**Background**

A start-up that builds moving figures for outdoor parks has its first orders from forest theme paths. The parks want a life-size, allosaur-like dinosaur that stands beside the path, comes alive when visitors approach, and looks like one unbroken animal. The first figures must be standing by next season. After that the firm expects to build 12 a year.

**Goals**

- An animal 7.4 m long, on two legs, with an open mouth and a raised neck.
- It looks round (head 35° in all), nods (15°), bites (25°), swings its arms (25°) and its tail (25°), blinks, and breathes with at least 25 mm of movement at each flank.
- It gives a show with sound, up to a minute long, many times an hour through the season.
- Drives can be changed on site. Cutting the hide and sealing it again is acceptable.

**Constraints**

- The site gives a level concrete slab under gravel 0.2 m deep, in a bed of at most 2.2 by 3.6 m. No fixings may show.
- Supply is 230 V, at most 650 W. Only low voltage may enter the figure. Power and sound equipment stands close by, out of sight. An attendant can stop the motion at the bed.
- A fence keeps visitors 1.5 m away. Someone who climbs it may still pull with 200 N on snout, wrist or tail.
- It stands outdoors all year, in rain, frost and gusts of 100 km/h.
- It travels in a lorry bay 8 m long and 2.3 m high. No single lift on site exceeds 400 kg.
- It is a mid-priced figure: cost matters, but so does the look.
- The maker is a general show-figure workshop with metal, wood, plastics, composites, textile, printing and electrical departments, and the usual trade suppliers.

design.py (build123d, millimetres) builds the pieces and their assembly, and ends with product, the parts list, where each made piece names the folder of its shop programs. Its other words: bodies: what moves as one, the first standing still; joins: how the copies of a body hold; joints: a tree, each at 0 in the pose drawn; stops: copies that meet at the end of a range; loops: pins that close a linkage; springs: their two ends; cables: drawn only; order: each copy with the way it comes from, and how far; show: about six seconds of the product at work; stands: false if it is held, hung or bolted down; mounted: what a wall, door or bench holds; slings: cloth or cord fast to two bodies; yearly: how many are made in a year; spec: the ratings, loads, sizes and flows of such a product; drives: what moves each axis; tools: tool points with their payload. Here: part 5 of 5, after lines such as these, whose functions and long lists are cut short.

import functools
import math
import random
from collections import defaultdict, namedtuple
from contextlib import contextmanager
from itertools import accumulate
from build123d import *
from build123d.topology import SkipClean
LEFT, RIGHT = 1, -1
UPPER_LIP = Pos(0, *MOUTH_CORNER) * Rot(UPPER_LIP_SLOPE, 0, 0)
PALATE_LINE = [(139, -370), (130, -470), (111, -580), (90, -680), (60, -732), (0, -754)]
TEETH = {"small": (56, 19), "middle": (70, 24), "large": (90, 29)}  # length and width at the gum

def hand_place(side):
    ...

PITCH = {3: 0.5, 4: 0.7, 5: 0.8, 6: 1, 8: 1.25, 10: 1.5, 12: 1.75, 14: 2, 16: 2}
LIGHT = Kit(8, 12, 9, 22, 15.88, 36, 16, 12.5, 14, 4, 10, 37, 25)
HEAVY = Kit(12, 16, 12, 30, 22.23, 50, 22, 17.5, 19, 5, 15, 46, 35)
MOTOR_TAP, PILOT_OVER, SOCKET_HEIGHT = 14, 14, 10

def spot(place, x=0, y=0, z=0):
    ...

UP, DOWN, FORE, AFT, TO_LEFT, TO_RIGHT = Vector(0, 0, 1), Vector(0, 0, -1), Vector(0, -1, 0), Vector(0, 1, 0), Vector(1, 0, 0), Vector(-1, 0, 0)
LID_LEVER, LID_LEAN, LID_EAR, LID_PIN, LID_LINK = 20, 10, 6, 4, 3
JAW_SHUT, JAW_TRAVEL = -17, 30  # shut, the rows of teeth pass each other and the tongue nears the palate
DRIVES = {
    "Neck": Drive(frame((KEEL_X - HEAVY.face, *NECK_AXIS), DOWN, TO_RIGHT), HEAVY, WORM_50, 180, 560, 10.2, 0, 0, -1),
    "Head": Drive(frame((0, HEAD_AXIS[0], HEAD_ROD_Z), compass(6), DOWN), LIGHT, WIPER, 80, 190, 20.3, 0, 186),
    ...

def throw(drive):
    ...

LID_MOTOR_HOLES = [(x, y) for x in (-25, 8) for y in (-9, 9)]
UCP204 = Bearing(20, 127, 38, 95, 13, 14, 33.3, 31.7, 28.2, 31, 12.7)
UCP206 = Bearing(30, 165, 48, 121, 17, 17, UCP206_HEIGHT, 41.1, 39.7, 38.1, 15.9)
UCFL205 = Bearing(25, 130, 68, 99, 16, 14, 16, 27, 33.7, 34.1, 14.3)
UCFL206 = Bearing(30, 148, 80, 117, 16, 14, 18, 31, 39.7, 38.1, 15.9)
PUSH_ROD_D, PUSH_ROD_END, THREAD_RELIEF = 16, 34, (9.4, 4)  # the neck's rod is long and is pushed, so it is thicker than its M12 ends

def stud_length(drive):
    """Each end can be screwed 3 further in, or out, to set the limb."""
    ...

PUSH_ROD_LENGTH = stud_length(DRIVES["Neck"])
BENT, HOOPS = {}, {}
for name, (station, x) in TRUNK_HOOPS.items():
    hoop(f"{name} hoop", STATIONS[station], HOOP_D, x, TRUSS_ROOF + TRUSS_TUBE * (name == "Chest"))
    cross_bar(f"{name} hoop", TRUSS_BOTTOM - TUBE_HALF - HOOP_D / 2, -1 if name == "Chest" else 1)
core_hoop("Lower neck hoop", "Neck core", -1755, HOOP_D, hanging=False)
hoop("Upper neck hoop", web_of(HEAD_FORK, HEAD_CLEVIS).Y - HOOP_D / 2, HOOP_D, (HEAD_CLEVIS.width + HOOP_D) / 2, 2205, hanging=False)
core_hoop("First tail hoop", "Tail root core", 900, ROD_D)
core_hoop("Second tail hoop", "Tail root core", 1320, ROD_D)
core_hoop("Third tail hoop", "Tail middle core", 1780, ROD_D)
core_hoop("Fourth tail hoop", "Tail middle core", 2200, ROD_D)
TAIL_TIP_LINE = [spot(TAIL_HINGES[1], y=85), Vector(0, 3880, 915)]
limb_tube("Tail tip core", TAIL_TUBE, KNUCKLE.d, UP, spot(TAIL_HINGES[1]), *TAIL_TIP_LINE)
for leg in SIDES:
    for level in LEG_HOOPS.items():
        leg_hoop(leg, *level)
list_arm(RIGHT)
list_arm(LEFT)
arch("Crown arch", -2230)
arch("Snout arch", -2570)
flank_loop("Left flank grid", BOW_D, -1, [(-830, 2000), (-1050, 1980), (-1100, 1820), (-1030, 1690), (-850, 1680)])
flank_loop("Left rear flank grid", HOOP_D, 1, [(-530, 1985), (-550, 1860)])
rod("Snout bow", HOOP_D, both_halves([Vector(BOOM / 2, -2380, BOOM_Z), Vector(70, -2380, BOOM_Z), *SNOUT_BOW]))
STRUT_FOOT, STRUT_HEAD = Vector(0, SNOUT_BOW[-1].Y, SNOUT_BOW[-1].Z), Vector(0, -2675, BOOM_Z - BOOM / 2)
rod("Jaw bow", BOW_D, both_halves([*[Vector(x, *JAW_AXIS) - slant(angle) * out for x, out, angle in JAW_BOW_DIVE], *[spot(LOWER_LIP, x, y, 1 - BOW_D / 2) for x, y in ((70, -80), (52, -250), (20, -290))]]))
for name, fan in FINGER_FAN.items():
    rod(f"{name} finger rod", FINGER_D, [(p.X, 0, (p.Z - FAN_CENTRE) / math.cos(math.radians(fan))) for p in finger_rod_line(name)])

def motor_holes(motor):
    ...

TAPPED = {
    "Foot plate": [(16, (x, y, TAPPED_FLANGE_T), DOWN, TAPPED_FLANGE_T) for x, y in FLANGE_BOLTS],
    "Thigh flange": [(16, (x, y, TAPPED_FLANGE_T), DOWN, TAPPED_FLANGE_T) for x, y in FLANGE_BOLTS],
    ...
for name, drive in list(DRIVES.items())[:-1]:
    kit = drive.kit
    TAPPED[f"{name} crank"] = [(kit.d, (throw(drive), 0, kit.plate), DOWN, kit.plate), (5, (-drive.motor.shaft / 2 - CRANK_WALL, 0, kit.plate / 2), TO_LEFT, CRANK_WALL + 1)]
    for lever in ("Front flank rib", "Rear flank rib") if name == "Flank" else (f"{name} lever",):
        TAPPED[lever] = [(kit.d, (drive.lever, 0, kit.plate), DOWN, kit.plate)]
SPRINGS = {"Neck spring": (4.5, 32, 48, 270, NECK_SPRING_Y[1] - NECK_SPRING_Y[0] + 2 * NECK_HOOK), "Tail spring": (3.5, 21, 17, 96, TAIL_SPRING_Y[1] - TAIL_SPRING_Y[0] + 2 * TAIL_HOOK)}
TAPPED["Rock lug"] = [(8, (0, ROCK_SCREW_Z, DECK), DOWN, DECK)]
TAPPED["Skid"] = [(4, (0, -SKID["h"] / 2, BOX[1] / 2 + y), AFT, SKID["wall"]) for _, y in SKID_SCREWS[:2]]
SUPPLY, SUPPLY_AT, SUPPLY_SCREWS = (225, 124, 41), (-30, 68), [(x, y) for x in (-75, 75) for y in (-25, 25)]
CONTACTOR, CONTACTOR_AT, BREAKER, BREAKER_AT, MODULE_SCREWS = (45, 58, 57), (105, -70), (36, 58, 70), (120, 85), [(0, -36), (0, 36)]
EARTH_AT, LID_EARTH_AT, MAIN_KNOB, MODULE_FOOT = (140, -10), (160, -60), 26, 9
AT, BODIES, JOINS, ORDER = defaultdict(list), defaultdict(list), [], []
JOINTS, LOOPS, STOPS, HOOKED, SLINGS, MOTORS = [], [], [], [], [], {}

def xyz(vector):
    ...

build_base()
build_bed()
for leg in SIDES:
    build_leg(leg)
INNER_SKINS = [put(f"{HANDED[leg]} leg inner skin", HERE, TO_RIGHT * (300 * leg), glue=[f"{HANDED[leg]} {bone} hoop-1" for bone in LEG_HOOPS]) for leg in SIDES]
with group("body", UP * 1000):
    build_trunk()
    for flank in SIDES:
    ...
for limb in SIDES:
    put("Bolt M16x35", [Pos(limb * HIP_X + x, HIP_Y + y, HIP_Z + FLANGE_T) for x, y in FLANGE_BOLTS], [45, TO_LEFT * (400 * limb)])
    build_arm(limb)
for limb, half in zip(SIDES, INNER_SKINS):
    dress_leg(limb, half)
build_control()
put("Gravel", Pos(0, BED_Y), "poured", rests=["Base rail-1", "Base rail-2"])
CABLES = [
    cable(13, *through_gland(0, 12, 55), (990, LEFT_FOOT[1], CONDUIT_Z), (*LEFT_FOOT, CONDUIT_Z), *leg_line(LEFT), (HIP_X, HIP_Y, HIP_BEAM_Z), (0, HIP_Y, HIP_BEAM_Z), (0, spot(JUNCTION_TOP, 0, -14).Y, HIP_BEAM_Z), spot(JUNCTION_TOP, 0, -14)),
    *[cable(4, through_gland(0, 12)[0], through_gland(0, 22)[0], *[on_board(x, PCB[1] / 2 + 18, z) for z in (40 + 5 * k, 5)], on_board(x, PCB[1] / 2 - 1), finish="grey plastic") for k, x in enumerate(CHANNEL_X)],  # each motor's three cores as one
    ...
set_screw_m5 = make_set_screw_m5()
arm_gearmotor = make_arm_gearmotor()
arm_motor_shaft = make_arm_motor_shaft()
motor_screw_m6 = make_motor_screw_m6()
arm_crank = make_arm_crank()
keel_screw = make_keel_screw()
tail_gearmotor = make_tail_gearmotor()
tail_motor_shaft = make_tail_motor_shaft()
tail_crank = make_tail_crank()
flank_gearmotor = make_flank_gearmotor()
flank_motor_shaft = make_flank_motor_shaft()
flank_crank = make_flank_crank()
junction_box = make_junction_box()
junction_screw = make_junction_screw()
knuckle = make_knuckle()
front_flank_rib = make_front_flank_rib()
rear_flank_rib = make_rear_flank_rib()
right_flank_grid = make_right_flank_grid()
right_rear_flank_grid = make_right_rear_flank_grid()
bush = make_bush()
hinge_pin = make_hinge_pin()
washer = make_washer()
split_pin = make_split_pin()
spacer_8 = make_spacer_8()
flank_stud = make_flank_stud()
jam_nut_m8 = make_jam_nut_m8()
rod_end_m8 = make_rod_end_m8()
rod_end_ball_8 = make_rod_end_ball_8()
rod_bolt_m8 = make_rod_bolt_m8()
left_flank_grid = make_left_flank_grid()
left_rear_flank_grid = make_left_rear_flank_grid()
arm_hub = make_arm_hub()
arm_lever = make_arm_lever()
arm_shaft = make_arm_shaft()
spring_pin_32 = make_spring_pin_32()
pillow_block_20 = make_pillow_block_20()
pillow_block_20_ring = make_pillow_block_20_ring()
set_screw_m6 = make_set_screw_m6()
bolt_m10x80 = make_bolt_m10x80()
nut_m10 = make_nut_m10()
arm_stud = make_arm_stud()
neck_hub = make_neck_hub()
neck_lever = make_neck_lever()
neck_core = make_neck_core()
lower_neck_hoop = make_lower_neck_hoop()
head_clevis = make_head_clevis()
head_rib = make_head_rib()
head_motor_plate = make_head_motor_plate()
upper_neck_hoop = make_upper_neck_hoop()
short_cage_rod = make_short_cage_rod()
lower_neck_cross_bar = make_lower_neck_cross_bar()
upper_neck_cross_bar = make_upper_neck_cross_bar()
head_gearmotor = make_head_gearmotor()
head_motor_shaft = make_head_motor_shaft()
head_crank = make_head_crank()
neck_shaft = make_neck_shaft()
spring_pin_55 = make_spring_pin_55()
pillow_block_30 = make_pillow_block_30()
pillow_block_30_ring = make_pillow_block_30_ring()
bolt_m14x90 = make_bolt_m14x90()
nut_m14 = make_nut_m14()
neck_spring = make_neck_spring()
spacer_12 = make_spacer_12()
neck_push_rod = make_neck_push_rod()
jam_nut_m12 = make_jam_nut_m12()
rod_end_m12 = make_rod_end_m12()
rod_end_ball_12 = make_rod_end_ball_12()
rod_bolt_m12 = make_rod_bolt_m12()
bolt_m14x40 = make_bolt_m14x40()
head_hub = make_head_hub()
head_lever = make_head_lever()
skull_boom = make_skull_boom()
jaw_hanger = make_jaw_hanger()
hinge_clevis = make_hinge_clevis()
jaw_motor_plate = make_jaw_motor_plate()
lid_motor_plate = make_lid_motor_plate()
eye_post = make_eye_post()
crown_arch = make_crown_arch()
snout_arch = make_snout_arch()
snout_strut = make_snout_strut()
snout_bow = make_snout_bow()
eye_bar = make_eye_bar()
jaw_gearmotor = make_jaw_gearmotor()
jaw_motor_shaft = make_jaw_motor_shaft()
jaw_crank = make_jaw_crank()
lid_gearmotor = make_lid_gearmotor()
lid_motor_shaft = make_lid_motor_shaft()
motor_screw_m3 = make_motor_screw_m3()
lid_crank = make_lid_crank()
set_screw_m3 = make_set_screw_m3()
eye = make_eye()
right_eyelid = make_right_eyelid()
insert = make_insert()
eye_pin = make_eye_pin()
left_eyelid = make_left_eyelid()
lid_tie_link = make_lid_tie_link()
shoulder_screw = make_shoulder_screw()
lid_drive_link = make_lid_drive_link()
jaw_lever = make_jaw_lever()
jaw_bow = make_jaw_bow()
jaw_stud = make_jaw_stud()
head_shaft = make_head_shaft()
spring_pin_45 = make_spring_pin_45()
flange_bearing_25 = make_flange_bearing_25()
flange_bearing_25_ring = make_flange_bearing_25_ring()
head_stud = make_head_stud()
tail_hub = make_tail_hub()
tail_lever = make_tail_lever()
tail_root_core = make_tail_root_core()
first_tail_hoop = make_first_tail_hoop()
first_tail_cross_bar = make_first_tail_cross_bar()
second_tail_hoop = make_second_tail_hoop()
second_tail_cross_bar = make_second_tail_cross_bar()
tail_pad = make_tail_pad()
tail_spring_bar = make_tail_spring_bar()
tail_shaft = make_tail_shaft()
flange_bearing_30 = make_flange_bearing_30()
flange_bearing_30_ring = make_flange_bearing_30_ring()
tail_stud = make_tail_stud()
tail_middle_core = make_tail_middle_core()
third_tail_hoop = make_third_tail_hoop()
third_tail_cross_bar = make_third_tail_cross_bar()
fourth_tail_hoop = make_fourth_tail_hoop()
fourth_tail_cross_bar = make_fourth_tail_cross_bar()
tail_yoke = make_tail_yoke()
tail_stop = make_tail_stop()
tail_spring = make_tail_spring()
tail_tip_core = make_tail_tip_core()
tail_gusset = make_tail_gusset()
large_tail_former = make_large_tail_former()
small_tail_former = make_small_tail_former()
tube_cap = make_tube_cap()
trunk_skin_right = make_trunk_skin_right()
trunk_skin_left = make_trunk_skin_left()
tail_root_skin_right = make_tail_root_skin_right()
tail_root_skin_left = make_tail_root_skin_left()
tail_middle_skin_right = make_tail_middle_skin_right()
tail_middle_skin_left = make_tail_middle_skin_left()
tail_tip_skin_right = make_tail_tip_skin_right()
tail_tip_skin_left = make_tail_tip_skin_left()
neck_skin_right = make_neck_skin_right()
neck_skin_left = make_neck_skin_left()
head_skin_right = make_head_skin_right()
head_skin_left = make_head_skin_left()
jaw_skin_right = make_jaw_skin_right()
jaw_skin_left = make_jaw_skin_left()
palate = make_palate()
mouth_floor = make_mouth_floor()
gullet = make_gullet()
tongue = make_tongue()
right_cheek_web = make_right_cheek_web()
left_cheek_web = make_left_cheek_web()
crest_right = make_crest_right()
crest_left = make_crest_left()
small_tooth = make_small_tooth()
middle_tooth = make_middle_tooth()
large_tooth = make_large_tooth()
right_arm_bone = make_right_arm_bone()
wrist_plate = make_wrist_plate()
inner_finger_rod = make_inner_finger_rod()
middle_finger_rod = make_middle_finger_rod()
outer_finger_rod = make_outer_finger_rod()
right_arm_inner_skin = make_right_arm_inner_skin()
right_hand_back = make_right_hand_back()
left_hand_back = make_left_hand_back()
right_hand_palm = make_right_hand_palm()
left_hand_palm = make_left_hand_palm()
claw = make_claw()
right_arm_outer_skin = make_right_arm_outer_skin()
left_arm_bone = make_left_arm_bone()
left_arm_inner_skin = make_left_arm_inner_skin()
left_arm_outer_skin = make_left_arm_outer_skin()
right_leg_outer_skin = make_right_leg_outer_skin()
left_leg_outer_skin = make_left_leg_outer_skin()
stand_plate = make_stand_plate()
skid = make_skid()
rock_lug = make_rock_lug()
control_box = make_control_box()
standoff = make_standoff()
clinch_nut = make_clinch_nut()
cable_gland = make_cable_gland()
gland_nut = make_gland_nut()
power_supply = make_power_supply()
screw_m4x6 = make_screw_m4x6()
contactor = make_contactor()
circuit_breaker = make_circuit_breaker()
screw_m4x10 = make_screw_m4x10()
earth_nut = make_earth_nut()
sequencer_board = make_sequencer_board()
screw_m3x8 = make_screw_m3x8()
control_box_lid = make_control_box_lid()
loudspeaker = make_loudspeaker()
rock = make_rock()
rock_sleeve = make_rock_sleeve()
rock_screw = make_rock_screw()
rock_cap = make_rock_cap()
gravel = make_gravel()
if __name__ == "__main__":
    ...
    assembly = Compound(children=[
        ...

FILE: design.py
        *[place * set_screw_m5 for place in AT["Set screw M5"]],  # Set screw M5
        AT["Arm gearmotor"][0] * arm_gearmotor,  # Arm gearmotor-1
        AT["Arm motor shaft"][0] * arm_motor_shaft,  # Arm motor shaft-1
        *[place * motor_screw_m6 for place in AT["Motor screw M6"]],  # Motor screw M6
        AT["Arm crank"][0] * arm_crank,  # Arm crank-1
        *[place * keel_screw for place in AT["Keel screw"]],  # Keel screw
        AT["Tail gearmotor"][0] * tail_gearmotor,  # Tail gearmotor-1
        AT["Tail motor shaft"][0] * tail_motor_shaft,  # Tail motor shaft-1
        AT["Tail crank"][0] * tail_crank,  # Tail crank-1
        AT["Flank gearmotor"][0] * flank_gearmotor,  # Flank gearmotor-1
        AT["Flank motor shaft"][0] * flank_motor_shaft,  # Flank motor shaft-1
        *[place * flank_crank for place in AT["Flank crank"]],  # Flank crank
        AT["Junction box"][0] * junction_box,  # Junction box-1
        *[place * junction_screw for place in AT["Junction screw"]],  # Junction screw
        *[place * knuckle for place in AT["Knuckle"]],  # Knuckle
        *[place * front_flank_rib for place in AT["Front flank rib"]],  # Front flank rib
        *[place * rear_flank_rib for place in AT["Rear flank rib"]],  # Rear flank rib
        AT["Right flank grid"][0] * right_flank_grid,  # Right flank grid-1
        AT["Right rear flank grid"][0] * right_rear_flank_grid,  # Right rear flank grid-1
        *[place * bush for place in AT["Bush"]],  # Bush
        *[place * hinge_pin for place in AT["Hinge pin"]],  # Hinge pin
        *[place * washer for place in AT["Washer"]],  # Washer
        *[place * split_pin for place in AT["Split pin"]],  # Split pin
        *[place * spacer_8 for place in AT["Spacer 8"]],  # Spacer 8
        *[place * flank_stud for place in AT["Flank stud"]],  # Flank stud
        *[place * jam_nut_m8 for place in AT["Jam nut M8"]],  # Jam nut M8
        *[place * rod_end_m8 for place in AT["Rod end M8"]],  # Rod end M8
        *[place * rod_end_ball_8 for place in AT["Rod end ball 8"]],  # Rod end ball 8
        *[place * rod_bolt_m8 for place in AT["Rod bolt M8"]],  # Rod bolt M8
        AT["Left flank grid"][0] * left_flank_grid,  # Left flank grid-1
        AT["Left rear flank grid"][0] * left_rear_flank_grid,  # Left rear flank grid-1
        *[place * arm_hub for place in AT["Arm hub"]],  # Arm hub
        AT["Arm lever"][0] * arm_lever,  # Arm lever-1
        AT["Arm shaft"][0] * arm_shaft,  # Arm shaft-1
        *[place * spring_pin_32 for place in AT["Spring pin 32"]],  # Spring pin 32
        *[place * pillow_block_20 for place in AT["Pillow block 20"]],  # Pillow block 20
        *[place * pillow_block_20_ring for place in AT["Pillow block 20 ring"]],  # Pillow block 20 ring
        *[place * set_screw_m6 for place in AT["Set screw M6"]],  # Set screw M6
        *[place * bolt_m10x80 for place in AT["Bolt M10x80"]],  # Bolt M10x80
        *[place * nut_m10 for place in AT["Nut M10"]],  # Nut M10
        AT["Arm stud"][0] * arm_stud,  # Arm stud-1
        AT["Neck hub"][0] * neck_hub,  # Neck hub-1
        *[place * neck_lever for place in AT["Neck lever"]],  # Neck lever
        AT["Neck core"][0] * neck_core,  # Neck core-1
        AT["Lower neck hoop"][0] * lower_neck_hoop,  # Lower neck hoop-1
        AT["Head clevis"][0] * head_clevis,  # Head clevis-1
        AT["Head rib"][0] * head_rib,  # Head rib-1
        AT["Head motor plate"][0] * head_motor_plate,  # Head motor plate-1
        AT["Upper neck hoop"][0] * upper_neck_hoop,  # Upper neck hoop-1
        *[place * short_cage_rod for place in AT["Short cage rod"]],  # Short cage rod
        AT["Lower neck cross bar"][0] * lower_neck_cross_bar,  # Lower neck cross bar-1
        AT["Upper neck cross bar"][0] * upper_neck_cross_bar,  # Upper neck cross bar-1
        AT["Head gearmotor"][0] * head_gearmotor,  # Head gearmotor-1
        AT["Head motor shaft"][0] * head_motor_shaft,  # Head motor shaft-1
        AT["Head crank"][0] * head_crank,  # Head crank-1
        AT["Neck shaft"][0] * neck_shaft,  # Neck shaft-1
        *[place * spring_pin_55 for place in AT["Spring pin 55"]],  # Spring pin 55
        *[place * pillow_block_30 for place in AT["Pillow block 30"]],  # Pillow block 30
        *[place * pillow_block_30_ring for place in AT["Pillow block 30 ring"]],  # Pillow block 30 ring
        *[place * bolt_m14x90 for place in AT["Bolt M14x90"]],  # Bolt M14x90
        *[place * nut_m14 for place in AT["Nut M14"]],  # Nut M14
        *[place * neck_spring for place in AT["Neck spring"]],  # Neck spring
        *[place * spacer_12 for place in AT["Spacer 12"]],  # Spacer 12
        AT["Neck push rod"][0] * neck_push_rod,  # Neck push rod-1
        *[place * jam_nut_m12 for place in AT["Jam nut M12"]],  # Jam nut M12
        *[place * rod_end_m12 for place in AT["Rod end M12"]],  # Rod end M12
        *[place * rod_end_ball_12 for place in AT["Rod end ball 12"]],  # Rod end ball 12
        *[place * rod_bolt_m12 for place in AT["Rod bolt M12"]],  # Rod bolt M12
        *[place * bolt_m14x40 for place in AT["Bolt M14x40"]],  # Bolt M14x40
        AT["Head hub"][0] * head_hub,  # Head hub-1
        AT["Head lever"][0] * head_lever,  # Head lever-1
        AT["Skull boom"][0] * skull_boom,  # Skull boom-1
        AT["Jaw hanger"][0] * jaw_hanger,  # Jaw hanger-1
        *[place * hinge_clevis for place in AT["Hinge clevis"]],  # Hinge clevis
        AT["Jaw motor plate"][0] * jaw_motor_plate,  # Jaw motor plate-1
        AT["Lid motor plate"][0] * lid_motor_plate,  # Lid motor plate-1
        AT["Eye post"][0] * eye_post,  # Eye post-1
        AT["Crown arch"][0] * crown_arch,  # Crown arch-1
        AT["Snout arch"][0] * snout_arch,  # Snout arch-1
        AT["Snout strut"][0] * snout_strut,  # Snout strut-1
        AT["Snout bow"][0] * snout_bow,  # Snout bow-1
        AT["Eye bar"][0] * eye_bar,  # Eye bar-1
        AT["Jaw gearmotor"][0] * jaw_gearmotor,  # Jaw gearmotor-1
        AT["Jaw motor shaft"][0] * jaw_motor_shaft,  # Jaw motor shaft-1
        AT["Jaw crank"][0] * jaw_crank,  # Jaw crank-1
        AT["Lid gearmotor"][0] * lid_gearmotor,  # Lid gearmotor-1
        AT["Lid motor shaft"][0] * lid_motor_shaft,  # Lid motor shaft-1
        *[place * motor_screw_m3 for place in AT["Motor screw M3"]],  # Motor screw M3
        AT["Lid crank"][0] * lid_crank,  # Lid crank-1
        AT["Set screw M3"][0] * set_screw_m3,  # Set screw M3-1
        *[place * eye for place in AT["Eye"]],  # Eye
        AT["Right eyelid"][0] * right_eyelid,  # Right eyelid-1
        *[place * insert for place in AT["Insert"]],  # Insert
        *[place * eye_pin for place in AT["Eye pin"]],  # Eye pin
        AT["Left eyelid"][0] * left_eyelid,  # Left eyelid-1
        AT["Lid tie link"][0] * lid_tie_link,  # Lid tie link-1
        *[place * shoulder_screw for place in AT["Shoulder screw"]],  # Shoulder screw
        AT["Lid drive link"][0] * lid_drive_link,  # Lid drive link-1
        AT["Jaw lever"][0] * jaw_lever,  # Jaw lever-1
        AT["Jaw bow"][0] * jaw_bow,  # Jaw bow-1
        AT["Jaw stud"][0] * jaw_stud,  # Jaw stud-1
        AT["Head shaft"][0] * head_shaft,  # Head shaft-1
        AT["Spring pin 45"][0] * spring_pin_45,  # Spring pin 45-1
        *[place * flange_bearing_25 for place in AT["Flange bearing 25"]],  # Flange bearing 25
        *[place * flange_bearing_25_ring for place in AT["Flange bearing 25 ring"]],  # Flange bearing 25 ring
        AT["Head stud"][0] * head_stud,  # Head stud-1
        AT["Tail hub"][0] * tail_hub,  # Tail hub-1
        AT["Tail lever"][0] * tail_lever,  # Tail lever-1
        AT["Tail root core"][0] * tail_root_core,  # Tail root core-1
        AT["First tail hoop"][0] * first_tail_hoop,  # First tail hoop-1
        AT["First tail cross bar"][0] * first_tail_cross_bar,  # First tail cross bar-1
        AT["Second tail hoop"][0] * second_tail_hoop,  # Second tail hoop-1
        AT["Second tail cross bar"][0] * second_tail_cross_bar,  # Second tail cross bar-1
        *[place * tail_pad for place in AT["Tail pad"]],  # Tail pad
        *[place * tail_spring_bar for place in AT["Tail spring bar"]],  # Tail spring bar
        AT["Tail shaft"][0] * tail_shaft,  # Tail shaft-1
        *[place * flange_bearing_30 for place in AT["Flange bearing 30"]],  # Flange bearing 30
        *[place * flange_bearing_30_ring for place in AT["Flange bearing 30 ring"]],  # Flange bearing 30 ring
        AT["Tail stud"][0] * tail_stud,  # Tail stud-1
        AT["Tail middle core"][0] * tail_middle_core,  # Tail middle core-1
        AT["Third tail hoop"][0] * third_tail_hoop,  # Third tail hoop-1
        AT["Third tail cross bar"][0] * third_tail_cross_bar,  # Third tail cross bar-1
        AT["Fourth tail hoop"][0] * fourth_tail_hoop,  # Fourth tail hoop-1
        AT["Fourth tail cross bar"][0] * fourth_tail_cross_bar,  # Fourth tail cross bar-1
        *[place * tail_yoke for place in AT["Tail yoke"]],  # Tail yoke
        *[place * tail_stop for place in AT["Tail stop"]],  # Tail stop
        *[place * tail_spring for place in AT["Tail spring"]],  # Tail spring
        AT["Tail tip core"][0] * tail_tip_core,  # Tail tip core-1
        *[place * tail_gusset for place in AT["Tail gusset"]],  # Tail gusset
        AT["Large tail former"][0] * large_tail_former,  # Large tail former-1
        AT["Small tail former"][0] * small_tail_former,  # Small tail former-1
        AT["Tube cap"][0] * tube_cap,  # Tube cap-1
        AT["Trunk skin right"][0] * trunk_skin_right,  # Trunk skin right-1
        AT["Trunk skin left"][0] * trunk_skin_left,  # Trunk skin left-1
        AT["Tail root skin right"][0] * tail_root_skin_right,  # Tail root skin right-1
        AT["Tail root skin left"][0] * tail_root_skin_left,  # Tail root skin left-1
        AT["Tail middle skin right"][0] * tail_middle_skin_right,  # Tail middle skin right-1
        AT["Tail middle skin left"][0] * tail_middle_skin_left,  # Tail middle skin left-1
        AT["Tail tip skin right"][0] * tail_tip_skin_right,  # Tail tip skin right-1
        AT["Tail tip skin left"][0] * tail_tip_skin_left,  # Tail tip skin left-1
        AT["Neck skin right"][0] * neck_skin_right,  # Neck skin right-1
        AT["Neck skin left"][0] * neck_skin_left,  # Neck skin left-1
        AT["Head skin right"][0] * head_skin_right,  # Head skin right-1
        AT["Head skin left"][0] * head_skin_left,  # Head skin left-1
        AT["Jaw skin right"][0] * jaw_skin_right,  # Jaw skin right-1
        AT["Jaw skin left"][0] * jaw_skin_left,  # Jaw skin left-1
        AT["Palate"][0] * palate,  # Palate-1
        AT["Mouth floor"][0] * mouth_floor,  # Mouth floor-1
        AT["Gullet"][0] * gullet,  # Gullet-1
        AT["Tongue"][0] * tongue,  # Tongue-1
        AT["Right cheek web"][0] * right_cheek_web,  # Right cheek web-1
        AT["Left cheek web"][0] * left_cheek_web,  # Left cheek web-1
        AT["Crest right"][0] * crest_right,  # Crest right-1
        AT["Crest left"][0] * crest_left,  # Crest left-1
        *[place * small_tooth for place in AT["Small tooth"]],  # Small tooth
        *[place * middle_tooth for place in AT["Middle tooth"]],  # Middle tooth
        *[place * large_tooth for place in AT["Large tooth"]],  # Large tooth
        AT["Right arm bone"][0] * right_arm_bone,  # Right arm bone-1
        *[place * wrist_plate for place in AT["Wrist plate"]],  # Wrist plate
        *[place * inner_finger_rod for place in AT["Inner finger rod"]],  # Inner finger rod
        *[place * middle_finger_rod for place in AT["Middle finger rod"]],  # Middle finger rod
        *[place * outer_finger_rod for place in AT["Outer finger rod"]],  # Outer finger rod
        AT["Right arm inner skin"][0] * right_arm_inner_skin,  # Right arm inner skin-1
        AT["Right hand back"][0] * right_hand_back,  # Right hand back-1
        AT["Left hand back"][0] * left_hand_back,  # Left hand back-1
        AT["Right hand palm"][0] * right_hand_palm,  # Right hand palm-1
        AT["Left hand palm"][0] * left_hand_palm,  # Left hand palm-1
        *[place * claw for place in AT["Claw"]],  # Claw
        AT["Right arm outer skin"][0] * right_arm_outer_skin,  # Right arm outer skin-1
        AT["Left arm bone"][0] * left_arm_bone,  # Left arm bone-1
        AT["Left arm inner skin"][0] * left_arm_inner_skin,  # Left arm inner skin-1
        AT["Left arm outer skin"][0] * left_arm_outer_skin,  # Left arm outer skin-1
        AT["Right leg outer skin"][0] * right_leg_outer_skin,  # Right leg outer skin-1
        AT["Left leg outer skin"][0] * left_leg_outer_skin,  # Left leg outer skin-1
        AT["Stand plate"][0] * stand_plate,  # Stand plate-1
        *[place * skid for place in AT["Skid"]],  # Skid
        *[place * rock_lug for place in AT["Rock lug"]],  # Rock lug
        AT["Control box"][0] * control_box,  # Control box-1
        *[place * standoff for place in AT["Standoff"]],  # Standoff
        *[place * clinch_nut for place in AT["Clinch nut"]],  # Clinch nut
        *[place * cable_gland for place in AT["Cable gland"]],  # Cable gland
        *[place * gland_nut for place in AT["Gland nut"]],  # Gland nut
        AT["Power supply"][0] * power_supply,  # Power supply-1
        *[place * screw_m4x6 for place in AT["Screw M4x6"]],  # Screw M4x6
        AT["Contactor"][0] * contactor,  # Contactor-1
        AT["Circuit breaker"][0] * circuit_breaker,  # Circuit breaker-1
        *[place * screw_m4x10 for place in AT["Screw M4x10"]],  # Screw M4x10
        *[place * earth_nut for place in AT["Earth nut"]],  # Earth nut
        AT["Sequencer board"][0] * sequencer_board,  # Sequencer board-1
        *[place * screw_m3x8 for place in AT["Screw M3x8"]],  # Screw M3x8
        AT["Control box lid"][0] * control_box_lid,  # Control box lid-1
        AT["Loudspeaker"][0] * loudspeaker,  # Loudspeaker-1
        AT["Rock"][0] * rock,  # Rock-1
        *[place * rock_sleeve for place in AT["Rock sleeve"]],  # Rock sleeve
        *[place * rock_screw for place in AT["Rock screw"]],  # Rock screw
        *[place * rock_cap for place in AT["Rock cap"]],  # Rock cap
        AT["Gravel"][0] * gravel,  # Gravel-1
    ])


def made(material, finish, *names, **more):
    return {name: {"folder": name.lower().replace(" ", "_"), "material": material, "finish": finish, **({"threads": [thread(*hole) for hole in TAPPED[name]]} if name in TAPPED else {}), **more} for name in names}


def thread(d, at, way, depth, male=False, pitch=None):
    return {"male": male, "d": d, "pitch": pitch or PITCH[d], "from": xyz(at), "to": xyz(Vector(at) + way * depth)}


def unit(title, finish, parts, material="steel"):
    """A bought unit: each of its parts has its grams, and then its threads."""
    return {name: {"bought": title, "material": material, "finish": finish if k == 0 else "steel", "grams": grams, **({"threads": threads} if threads else {})} for k, (name, (grams, *threads)) in enumerate(parts.items())}


def motor_title(name, kind):
    _, watts, ratio, rpm, torque = RATINGS[name]
    return f"{kind} gear motor 24 V {watts} W, {ratio}:1, {rpm} rpm, {torque} N m, self-locking, with parking contact"


def driven(name):
    """What the joint gets in mid-stroke, where the crank has least purchase and most speed."""
    joint, _, _, rpm, torque = RATINGS[name]
    gain = 0.97 * DRIVES[name].lever / throw(DRIVES[name])
    return {"joint": joint, "by": MOTORS[name], "rated": round(torque * gain, 1), "peak": round(1.5 * torque * gain, 1), "speed": round(6 * rpm * throw(DRIVES[name]) / DRIVES[name].lever, 1), "brake": False}


def motor_unit(name, kind, case, shaft):
    motor = DRIVES[name].motor
    return unit(motor_title(name, kind), "dark grey paint", {f"{name} gearmotor": [case, *[thread(motor.screw, (*hole, 0), DOWN, MOTOR_TAP) for hole in motor_holes(motor)]], f"{name} motor shaft": [shaft]})


def bearing_unit(name, title, size, housing, ring):
    return unit(title, "#2f5a8c paint", {name: [housing], f"{name} ring": [ring, thread(6, (0, size.bore / 2, size.ring_length - size.ring_short - 5), AFT, (size.ring - size.bore) / 2)]})


def rod_end_unit(kit, load, body, inner_ring):
    return unit(f"maintenance-free rod end ISO 12240-4, female M{kit.d}, {load} kN", "zinc steel", {f"Rod end M{kit.d}": [body, thread(kit.d, (kit.reach, 0, 0), TO_RIGHT, kit.thread)], f"Rod end ball {kit.d}": [inner_ring]})


def flange_bolt_unit(d, length, grams):
    return unit(f"serrated hex flange bolt M{d} x {length}, class 8.8, zinc plated, DIN 6921", "zinc steel", {f"Bolt M{d}x{length}": [grams, thread(d, (0, 0, -length), UP, min(length, 40), True)]})


def locked_screw(name, d, length, head=True):
    """On what turns or shakes, each screw has a locking patch."""
    kind = f"socket cap screw M{d} x {length} to ISO 4762, class 8.8" if head else f"cup-point set screw M{d} x {length} to ISO 4029"
    grams = round(0.00615 * d * d * (length + 2.25 * d * head), 1)
    return unit(f"{kind}, with locking patch DIN 267-28", "zinc steel", {name: [grams, thread(d, (0, 0, 0), DOWN, length, True)]})


def copies(*names):
    return [f"{name}-{k + 1}" for name in names for k in range(len(AT[name]))]


STANDARD = {
    "Rock screw": "ISO4762 M8x40",
    "Junction screw": "ISO4762 M5x40",
    "Screw M3x8": "ISO4762 M3x8",
    "Screw M4x6": "ISO4762 M4x6",
    "Screw M4x10": "ISO4762 M4x10",
    "Jam nut M8": "ISO4035 M8",
    "Jam nut M12": "ISO4035 M12",
    "Anchor stud": "ROD M16x35",
    "Insert": "INSERT M3x4",
    "Washer": "ISO7089 M16",
    "Earth nut": "ISO4032 M4",
    "Eye pin": "ISO2338 4x60",
    "Wood screw 5x60": "WOOD 5x60",
    "Wood screw 5x25": "WOOD 5x25",
    "Clinch nut": "CLINCH M4",
    "Standoff": "STANDOFF M3x10",
    **{f"{name} stud": f"ROD M{drive.kit.d}x{stud_length(drive)}" for name, drive in DRIVES.items() if drive.kit and name != "Neck"},
}
CAP_SCREWS = {"Motor screw M3": (3, 8), "Motor screw M6": (6, 16), "Motor screw M8": (8, 20), "Keel screw": (8, 16), "Rod bolt M8": (LIGHT.d, LIGHT.screw), "Rod bolt M12": (HEAVY.d, HEAVY.screw)}
SET_SCREWS = {"Set screw M3": (3, 5), "Set screw M5": (5, 10), "Set screw M6": (6, 6)}
# Each gearmotor: its joint, watts drawn, ratio, turns a minute and rated N m; for a moment it gives 1.5 times that.
RATINGS = {"Neck": ("neck", 200, 300, 10, 90), "Head": ("head", 60, 200, 12, 23), "Jaw": ("jaw", 60, 70, 30, 10), "Lid": ("left eyelid", 8, 100, 50, 0.45), "Arm": ("arms", 60, 150, 16, 18), "Flank": ("left flank", 40, 200, 12, 12), "Tail": ("tail root", 100, 250, 10, 40)}
STOP_UNIT = "emergency stop station 68 x 68, 40 mm head, 1 NC, with feet"
BOUGHT = {
    **{name: {"bought": size} for name, size in STANDARD.items()},
    **{name: {"bought": STANDARD[name], "material": "stainless steel 304"} for name in ("Wood screw 5x60", "Wood screw 5x25", "Rock screw")},
    **{name: locked_screw(name, *size, name in CAP_SCREWS)[name] for name, size in (CAP_SCREWS | SET_SCREWS).items()},
    **motor_unit("Neck", "two-stage worm", 8000, 500),
    **motor_unit("Head", "worm", 2730, 68),
    **motor_unit("Jaw", "wiper-type worm", 2430, 68),
    **motor_unit("Arm", "worm", 2730, 68),
    **motor_unit("Tail", "worm", 4950, 250),
    **motor_unit("Flank", "double-shaft worm", 1500, 100),
    **unit(motor_title("Lid", "small worm"), "zinc steel", {"Lid gearmotor": [147, *[thread(3, (*hole, 0), DOWN, 6) for hole in LID_MOTOR_HOLES]], "Lid motor shaft": [8.6]}),
    **bearing_unit("Pillow block 30", "sealed cast-iron pillow block, bore 30, type UCP206", UCP206, 1160, 140),
    **bearing_unit("Pillow block 20", "sealed cast-iron pillow block, bore 20, type UCP204", UCP204, 588, 72),
    **bearing_unit("Flange bearing 25", "sealed two-bolt flange bearing unit, bore 25, type UCFL205", UCFL205, 535, 86),
    **bearing_unit("Flange bearing 30", "sealed two-bolt flange bearing unit, bore 30, type UCFL206", UCFL206, 790, 140),
    **rod_end_unit(LIGHT, 10, 32.7, 10.3),
    **rod_end_unit(HEAVY, 19, 81, 26),
    **flange_bolt_unit(10, 80, 62),
    **flange_bolt_unit(14, 40, 82),
    **flange_bolt_unit(14, 90, 140),
    **flange_bolt_unit(16, 35, 101),
    **unit("serrated flange nut M10, class 8, zinc plated, DIN 6923", "zinc steel", {"Nut M10": [12.5, thread(10, (0, 0, 0), UP, 10)]}),
    **unit("serrated flange nut M14, class 8, zinc plated, DIN 6923", "zinc steel", {"Nut M14": [33, thread(14, (0, 0, 0), UP, 14)]}),
    **unit("self-locking flange nut M16, all metal, zinc flake, DIN 6927", "zinc steel", {"Nut M16": [50, thread(16, (0, 0, 0), UP, 16)]}),
    **unit("shoulder screw 4 x 4, M3, 12.9", "blackened steel", {"Shoulder screw": [1.5, thread(3, (0, 0, -LID_PIN), DOWN, 5, True)]}),
    **unit("slotted spring pin ISO 8752 6 x 32, heavy duty, 26 kN", "blackened steel", {"Spring pin 32": [4.6]}),
    **unit("slotted spring pin ISO 8752 6 x 45, heavy duty, 26 kN", "blackened steel", {"Spring pin 45": [6.4]}),
    **unit("slotted spring pin ISO 8752 6 x 55, heavy duty, 26 kN", "blackened steel", {"Spring pin 55": [7.8]}),
    "Split pin": {"bought": "split pin 4 x 25 to ISO 1234, opened after fitting", "material": "mild steel", "finish": "zinc steel", "grams": 2.8, "set": True},
    **unit("flanged sintered bush 16 x 22 x 16, flange 28 x 3", "bronze", {"Bush": [23.6]}, "sintered bronze"),
    **unit("junction box IP67, 7 sockets and a 21-pole plug, 12 A a pole", "grey plastic", {"Junction box": [380]}, "PA6"),
    **unit("enclosed power supply 24 V 600 W, 25 A, 225 x 124 x 41", "aluminium", {"Power supply": [980, *[thread(4, (*hole, 0), UP, 5) for hole in SUPPLY_SCREWS]]}, "aluminium"),
    **unit("contactor 25 A, coil 24 V DC 3 W, on a mounting foot", "light grey plastic", {"Contactor": [220, *[thread(4, (*hole, 0), UP, MODULE_FOOT) for hole in MODULE_SCREWS]]}, "PA6"),
    **unit("main switch and circuit breaker 230 V 10 A, curve C, with 30 mA earth-fault trip, on a mounting foot", "light grey plastic", {"Circuit breaker": [210, *[thread(4, (*hole, 0), UP, MODULE_FOOT) for hole in MODULE_SCREWS]]}, "PA6"),
    **unit("outdoor loudspeaker 24 V 30 W with amplifier and sound player", "black plastic", {"Loudspeaker": [1900]}, "ABS"),
    **unit(STOP_UNIT, "yellow plastic", {"Stop station": [120]}, "ABS"),
    **unit(STOP_UNIT, "red plastic", {"Stop button": [28]}, "PA6"),
    **unit("infrared motion sensor 24 V, IP65, with radio receiver for the remote control", "dark grey plastic", {"Motion sensor": [140]}, "PC"),
    **unit("cable gland M20 x 1.5, cable 7 to 13 mm, nylon, IP68", "black plastic", {"Cable gland": [10, thread(20, (0, 0, 0), DOWN, 9, True, 1.5)]}, "PA6"),
    **unit("gland lock nut M20 x 1.5, nylon", "black plastic", {"Gland nut": [2, thread(20, (0, 0, 0), UP, 6, False, 1.5)]}, "PA6"),
    **unit("push-in rubber grommet, 14 mm bore, for a 25 mm hole in 6 mm plate", "black rubber", {"Grommet": [4.5]}, "rubber EPDM"),
    **unit("push-in rubber grommet, 29 mm bore, for a 40 mm hole in 5 mm plate", "black rubber", {"Large grommet": [8]}, "rubber EPDM"),
    **unit("push-in rubber grommet, 14 mm bore, for a 25 mm hole in 10 mm plate", "black rubber", {"Long grommet": [6]}, "rubber EPDM"),
    **unit("push-on rubber end cap for 30 mm tube", "black rubber", {"Tube cap": [12]}, "rubber EPDM"),
    "Gravel": {"bought": "crushed granite 32 to 63 mm, loose fill", "material": "stone", "finish": "#8f8785 paint", "prop": True},
}
SKIN, HORN, FLESH = "#4f9474 paint", "#7b6f62 paint", "#6e3038 paint"

PIECES = {
    **made("mild steel S235", "black paint", *[name for name in AT if name not in BOUGHT]),
    **made("structural steel S355", "black paint", *BENT, *[name for name in AT if name.lower().endswith(("cage rod", "cross bar", "strut", "core", "clevis", "rib", "tail stop", "tail pad", "wrist plate"))]),
    **made("structural steel S355", "zinc steel", *[f"{name} crank" for name in DRIVES]),
    **made("mild steel S235", "zinc steel", "Lid drive link", "Lid tie link"),
    **made("alloy steel 42CrMo4", "blackened steel", "Spacer 8", "Spacer 12"),
    **made("steel C45", "zinc steel", "Neck push rod", threads=[thread(HEAVY.d, (0, 0, z), way, PUSH_ROD_END - THREAD_RELIEF[1], True) for z, way in ((0, UP), (PUSH_ROD_LENGTH, DOWN))]),
    **made("aluminium 6061-T6", "#77745c paint", "Rock sleeve"),
    **made("steel C45", "blackened steel", "Neck shaft", "Head shaft", "Tail shaft", "Arm shaft", "Hinge pin"),
    **made("spring steel", "zinc steel", *SPRINGS),
    **made("mild steel S235", "light grey paint", "Control box", "Control box lid", "Skid"),
    **made("FR4", "green plastic", "Sequencer board"),
    **made("pine", "pine", "Left board", "Front board", "Right board", "Rear board", "Corner post", "Board plug"),  # pressure-treated for the ground
    **made("foam", "#77745c paint", "Rock"),  # a sprayed polyurea hard coat
    **made("resin", "#e6c21e paint", "Eye"),
    **made("PA12", SKIN, "Left eyelid", "Right eyelid"),
    **made("PA12", "#77745c paint", "Rock cap"),
    **made("PA12", "dark grey paint", "Foot cap"),
    **made("foam", SKIN, *[name for name in AT if "skin" in name]),
    **made("foam", HORN, *[name for name in AT if " hand " in name]),
    **made("foam", FLESH, "Palate", "Mouth floor"),
    **made("foam", "#a5626a paint", "Tongue"),
    **made("fabric", "#96646c paint", "Right cheek web", "Left cheek web"),
    **made("fabric", "#4a1f28 paint", "Gullet"),
    **made("PA12", "#7a6248 paint", "Crest left", "Crest right"),
    **made("resin", "#efdcae paint", *[f"{size.capitalize()} tooth" for size in TEETH]),
    **made("resin", "#4a4038 paint", "Claw"),
    **BOUGHT,
}

product = {
    "name": "Animatronic allosaur",
    "yearly": 12,
    "pieces": {name: PIECES[name] for name in AT},
    "bodies": dict(BODIES),
    "joins": JOINS,
    "joints": JOINTS,  # the cranks set the ranges; their dead centres lie 0.2 to 0.7 degrees past these round figures
    "loops": LOOPS,
    "stops": STOPS,
    "springs": HOOKED,
    "slings": SLINGS,
    "drives": [driven(name) for name in RATINGS],
    "tools": [{"on": "Snout bow-1", "at": xyz(spot(UPPER_LIP, *PALATE_LINE[-1])), "payload_kg": 0}],
    # Mains, 230 V 3 A: cord, gland, main switch with breaker and earth-fault trip, power supply. Box and lid each have an earth stud. It stays in the box.
    # Motor rail, 24 V 22 A: power supply, contactor, J1 of the board. Each motor has a fuse, a freewheel diode and an IRLZ44N (the neck two), which starts it softly:
    #   neck 8.3 A (J17, fuse 10 A), tail 4.2 A (J16, 7.5 A), arms, jaw and head 2.5 A each (J15, J14, J13, 5 A), flanks 1.7 A (J12, 3 A), eyelids 0.35 A (J11, 2 A, switched hard).
    #   Each parking contact closes to its motor's plus, and is read through a divider.
    #   The 21 cores (1.5 mm2 for neck and tail, 0.75 for the rest) run in the harness under the gravel and up the left leg to the junction box, and from there in a plugged three-core lead to each motor.
    # Control rail, 24 V 1.5 A, fuse 3 A, ahead of the contactor (J2): the stop button (J4) in series with the contactor's coil, motion sensor and radio receiver (J5), loudspeaker (J3).
    #   The controller reads the coil, and after a stop waits for the remote control. Nothing senses a hand in the jaw: the park's fence keeps visitors 1.5 m away.
    # Logic rail, 5 V 30 mA: from the regulator on the board. The worms hold each pose, so there are no brakes.
    "cables": CABLES,
    "order": ORDER,
    "show": [
        {"move": {"neck": 10, "head": -20, "jaw": JAW_SHUT, "arms": 15, "left flank": 2.5, "tail root": 15, "tail middle": 7, "tail tip": 3}, "seconds": 1.5},
        {"move": {"neck": 0, "head": 0, "left eyelid": 60, "arms": 0, "left flank": 5, "tail root": 0, "tail middle": 0, "tail tip": 0}, "seconds": 1.5},
        {"move": {"neck": -10, "head": 20, "jaw": 4, "left eyelid": 0, "arms": -15, "left flank": 2.5, "tail root": -15, "tail middle": -7, "tail tip": -3}, "seconds": 1.5},
        {"move": {"neck": 0, "head": 0, "jaw": 0, "arms": 0, "left flank": 0, "tail root": 0, "tail middle": 0, "tail tip": 0}, "seconds": 1.5},
    ],
    "stands": False,
    "mounted": copies("Anchor lug", "Anchor stud"),  # the same slab also bears the base rails and the stand plate
    "spec": {
        "grams": 560000,  # an estimate: 520 kg of figure and base, and the boards, rock and control box
        "volts": 230,
        "watts": 650,
        "loads": [
            {"on": "Skull boom-1", "newtons": 200, "way": xyz(DOWN), "at": xyz(STRUT_HEAD)},
            {"on": "Wrist plate-2", "newtons": 200, "way": xyz(DOWN), "at": xyz(spot(hand_place(LEFT)))},
            {"on": "Tail tip core-1", "newtons": 200, "way": xyz(DOWN), "at": xyz(TAIL_TIP_LINE[-1])},
        ],
    },
}
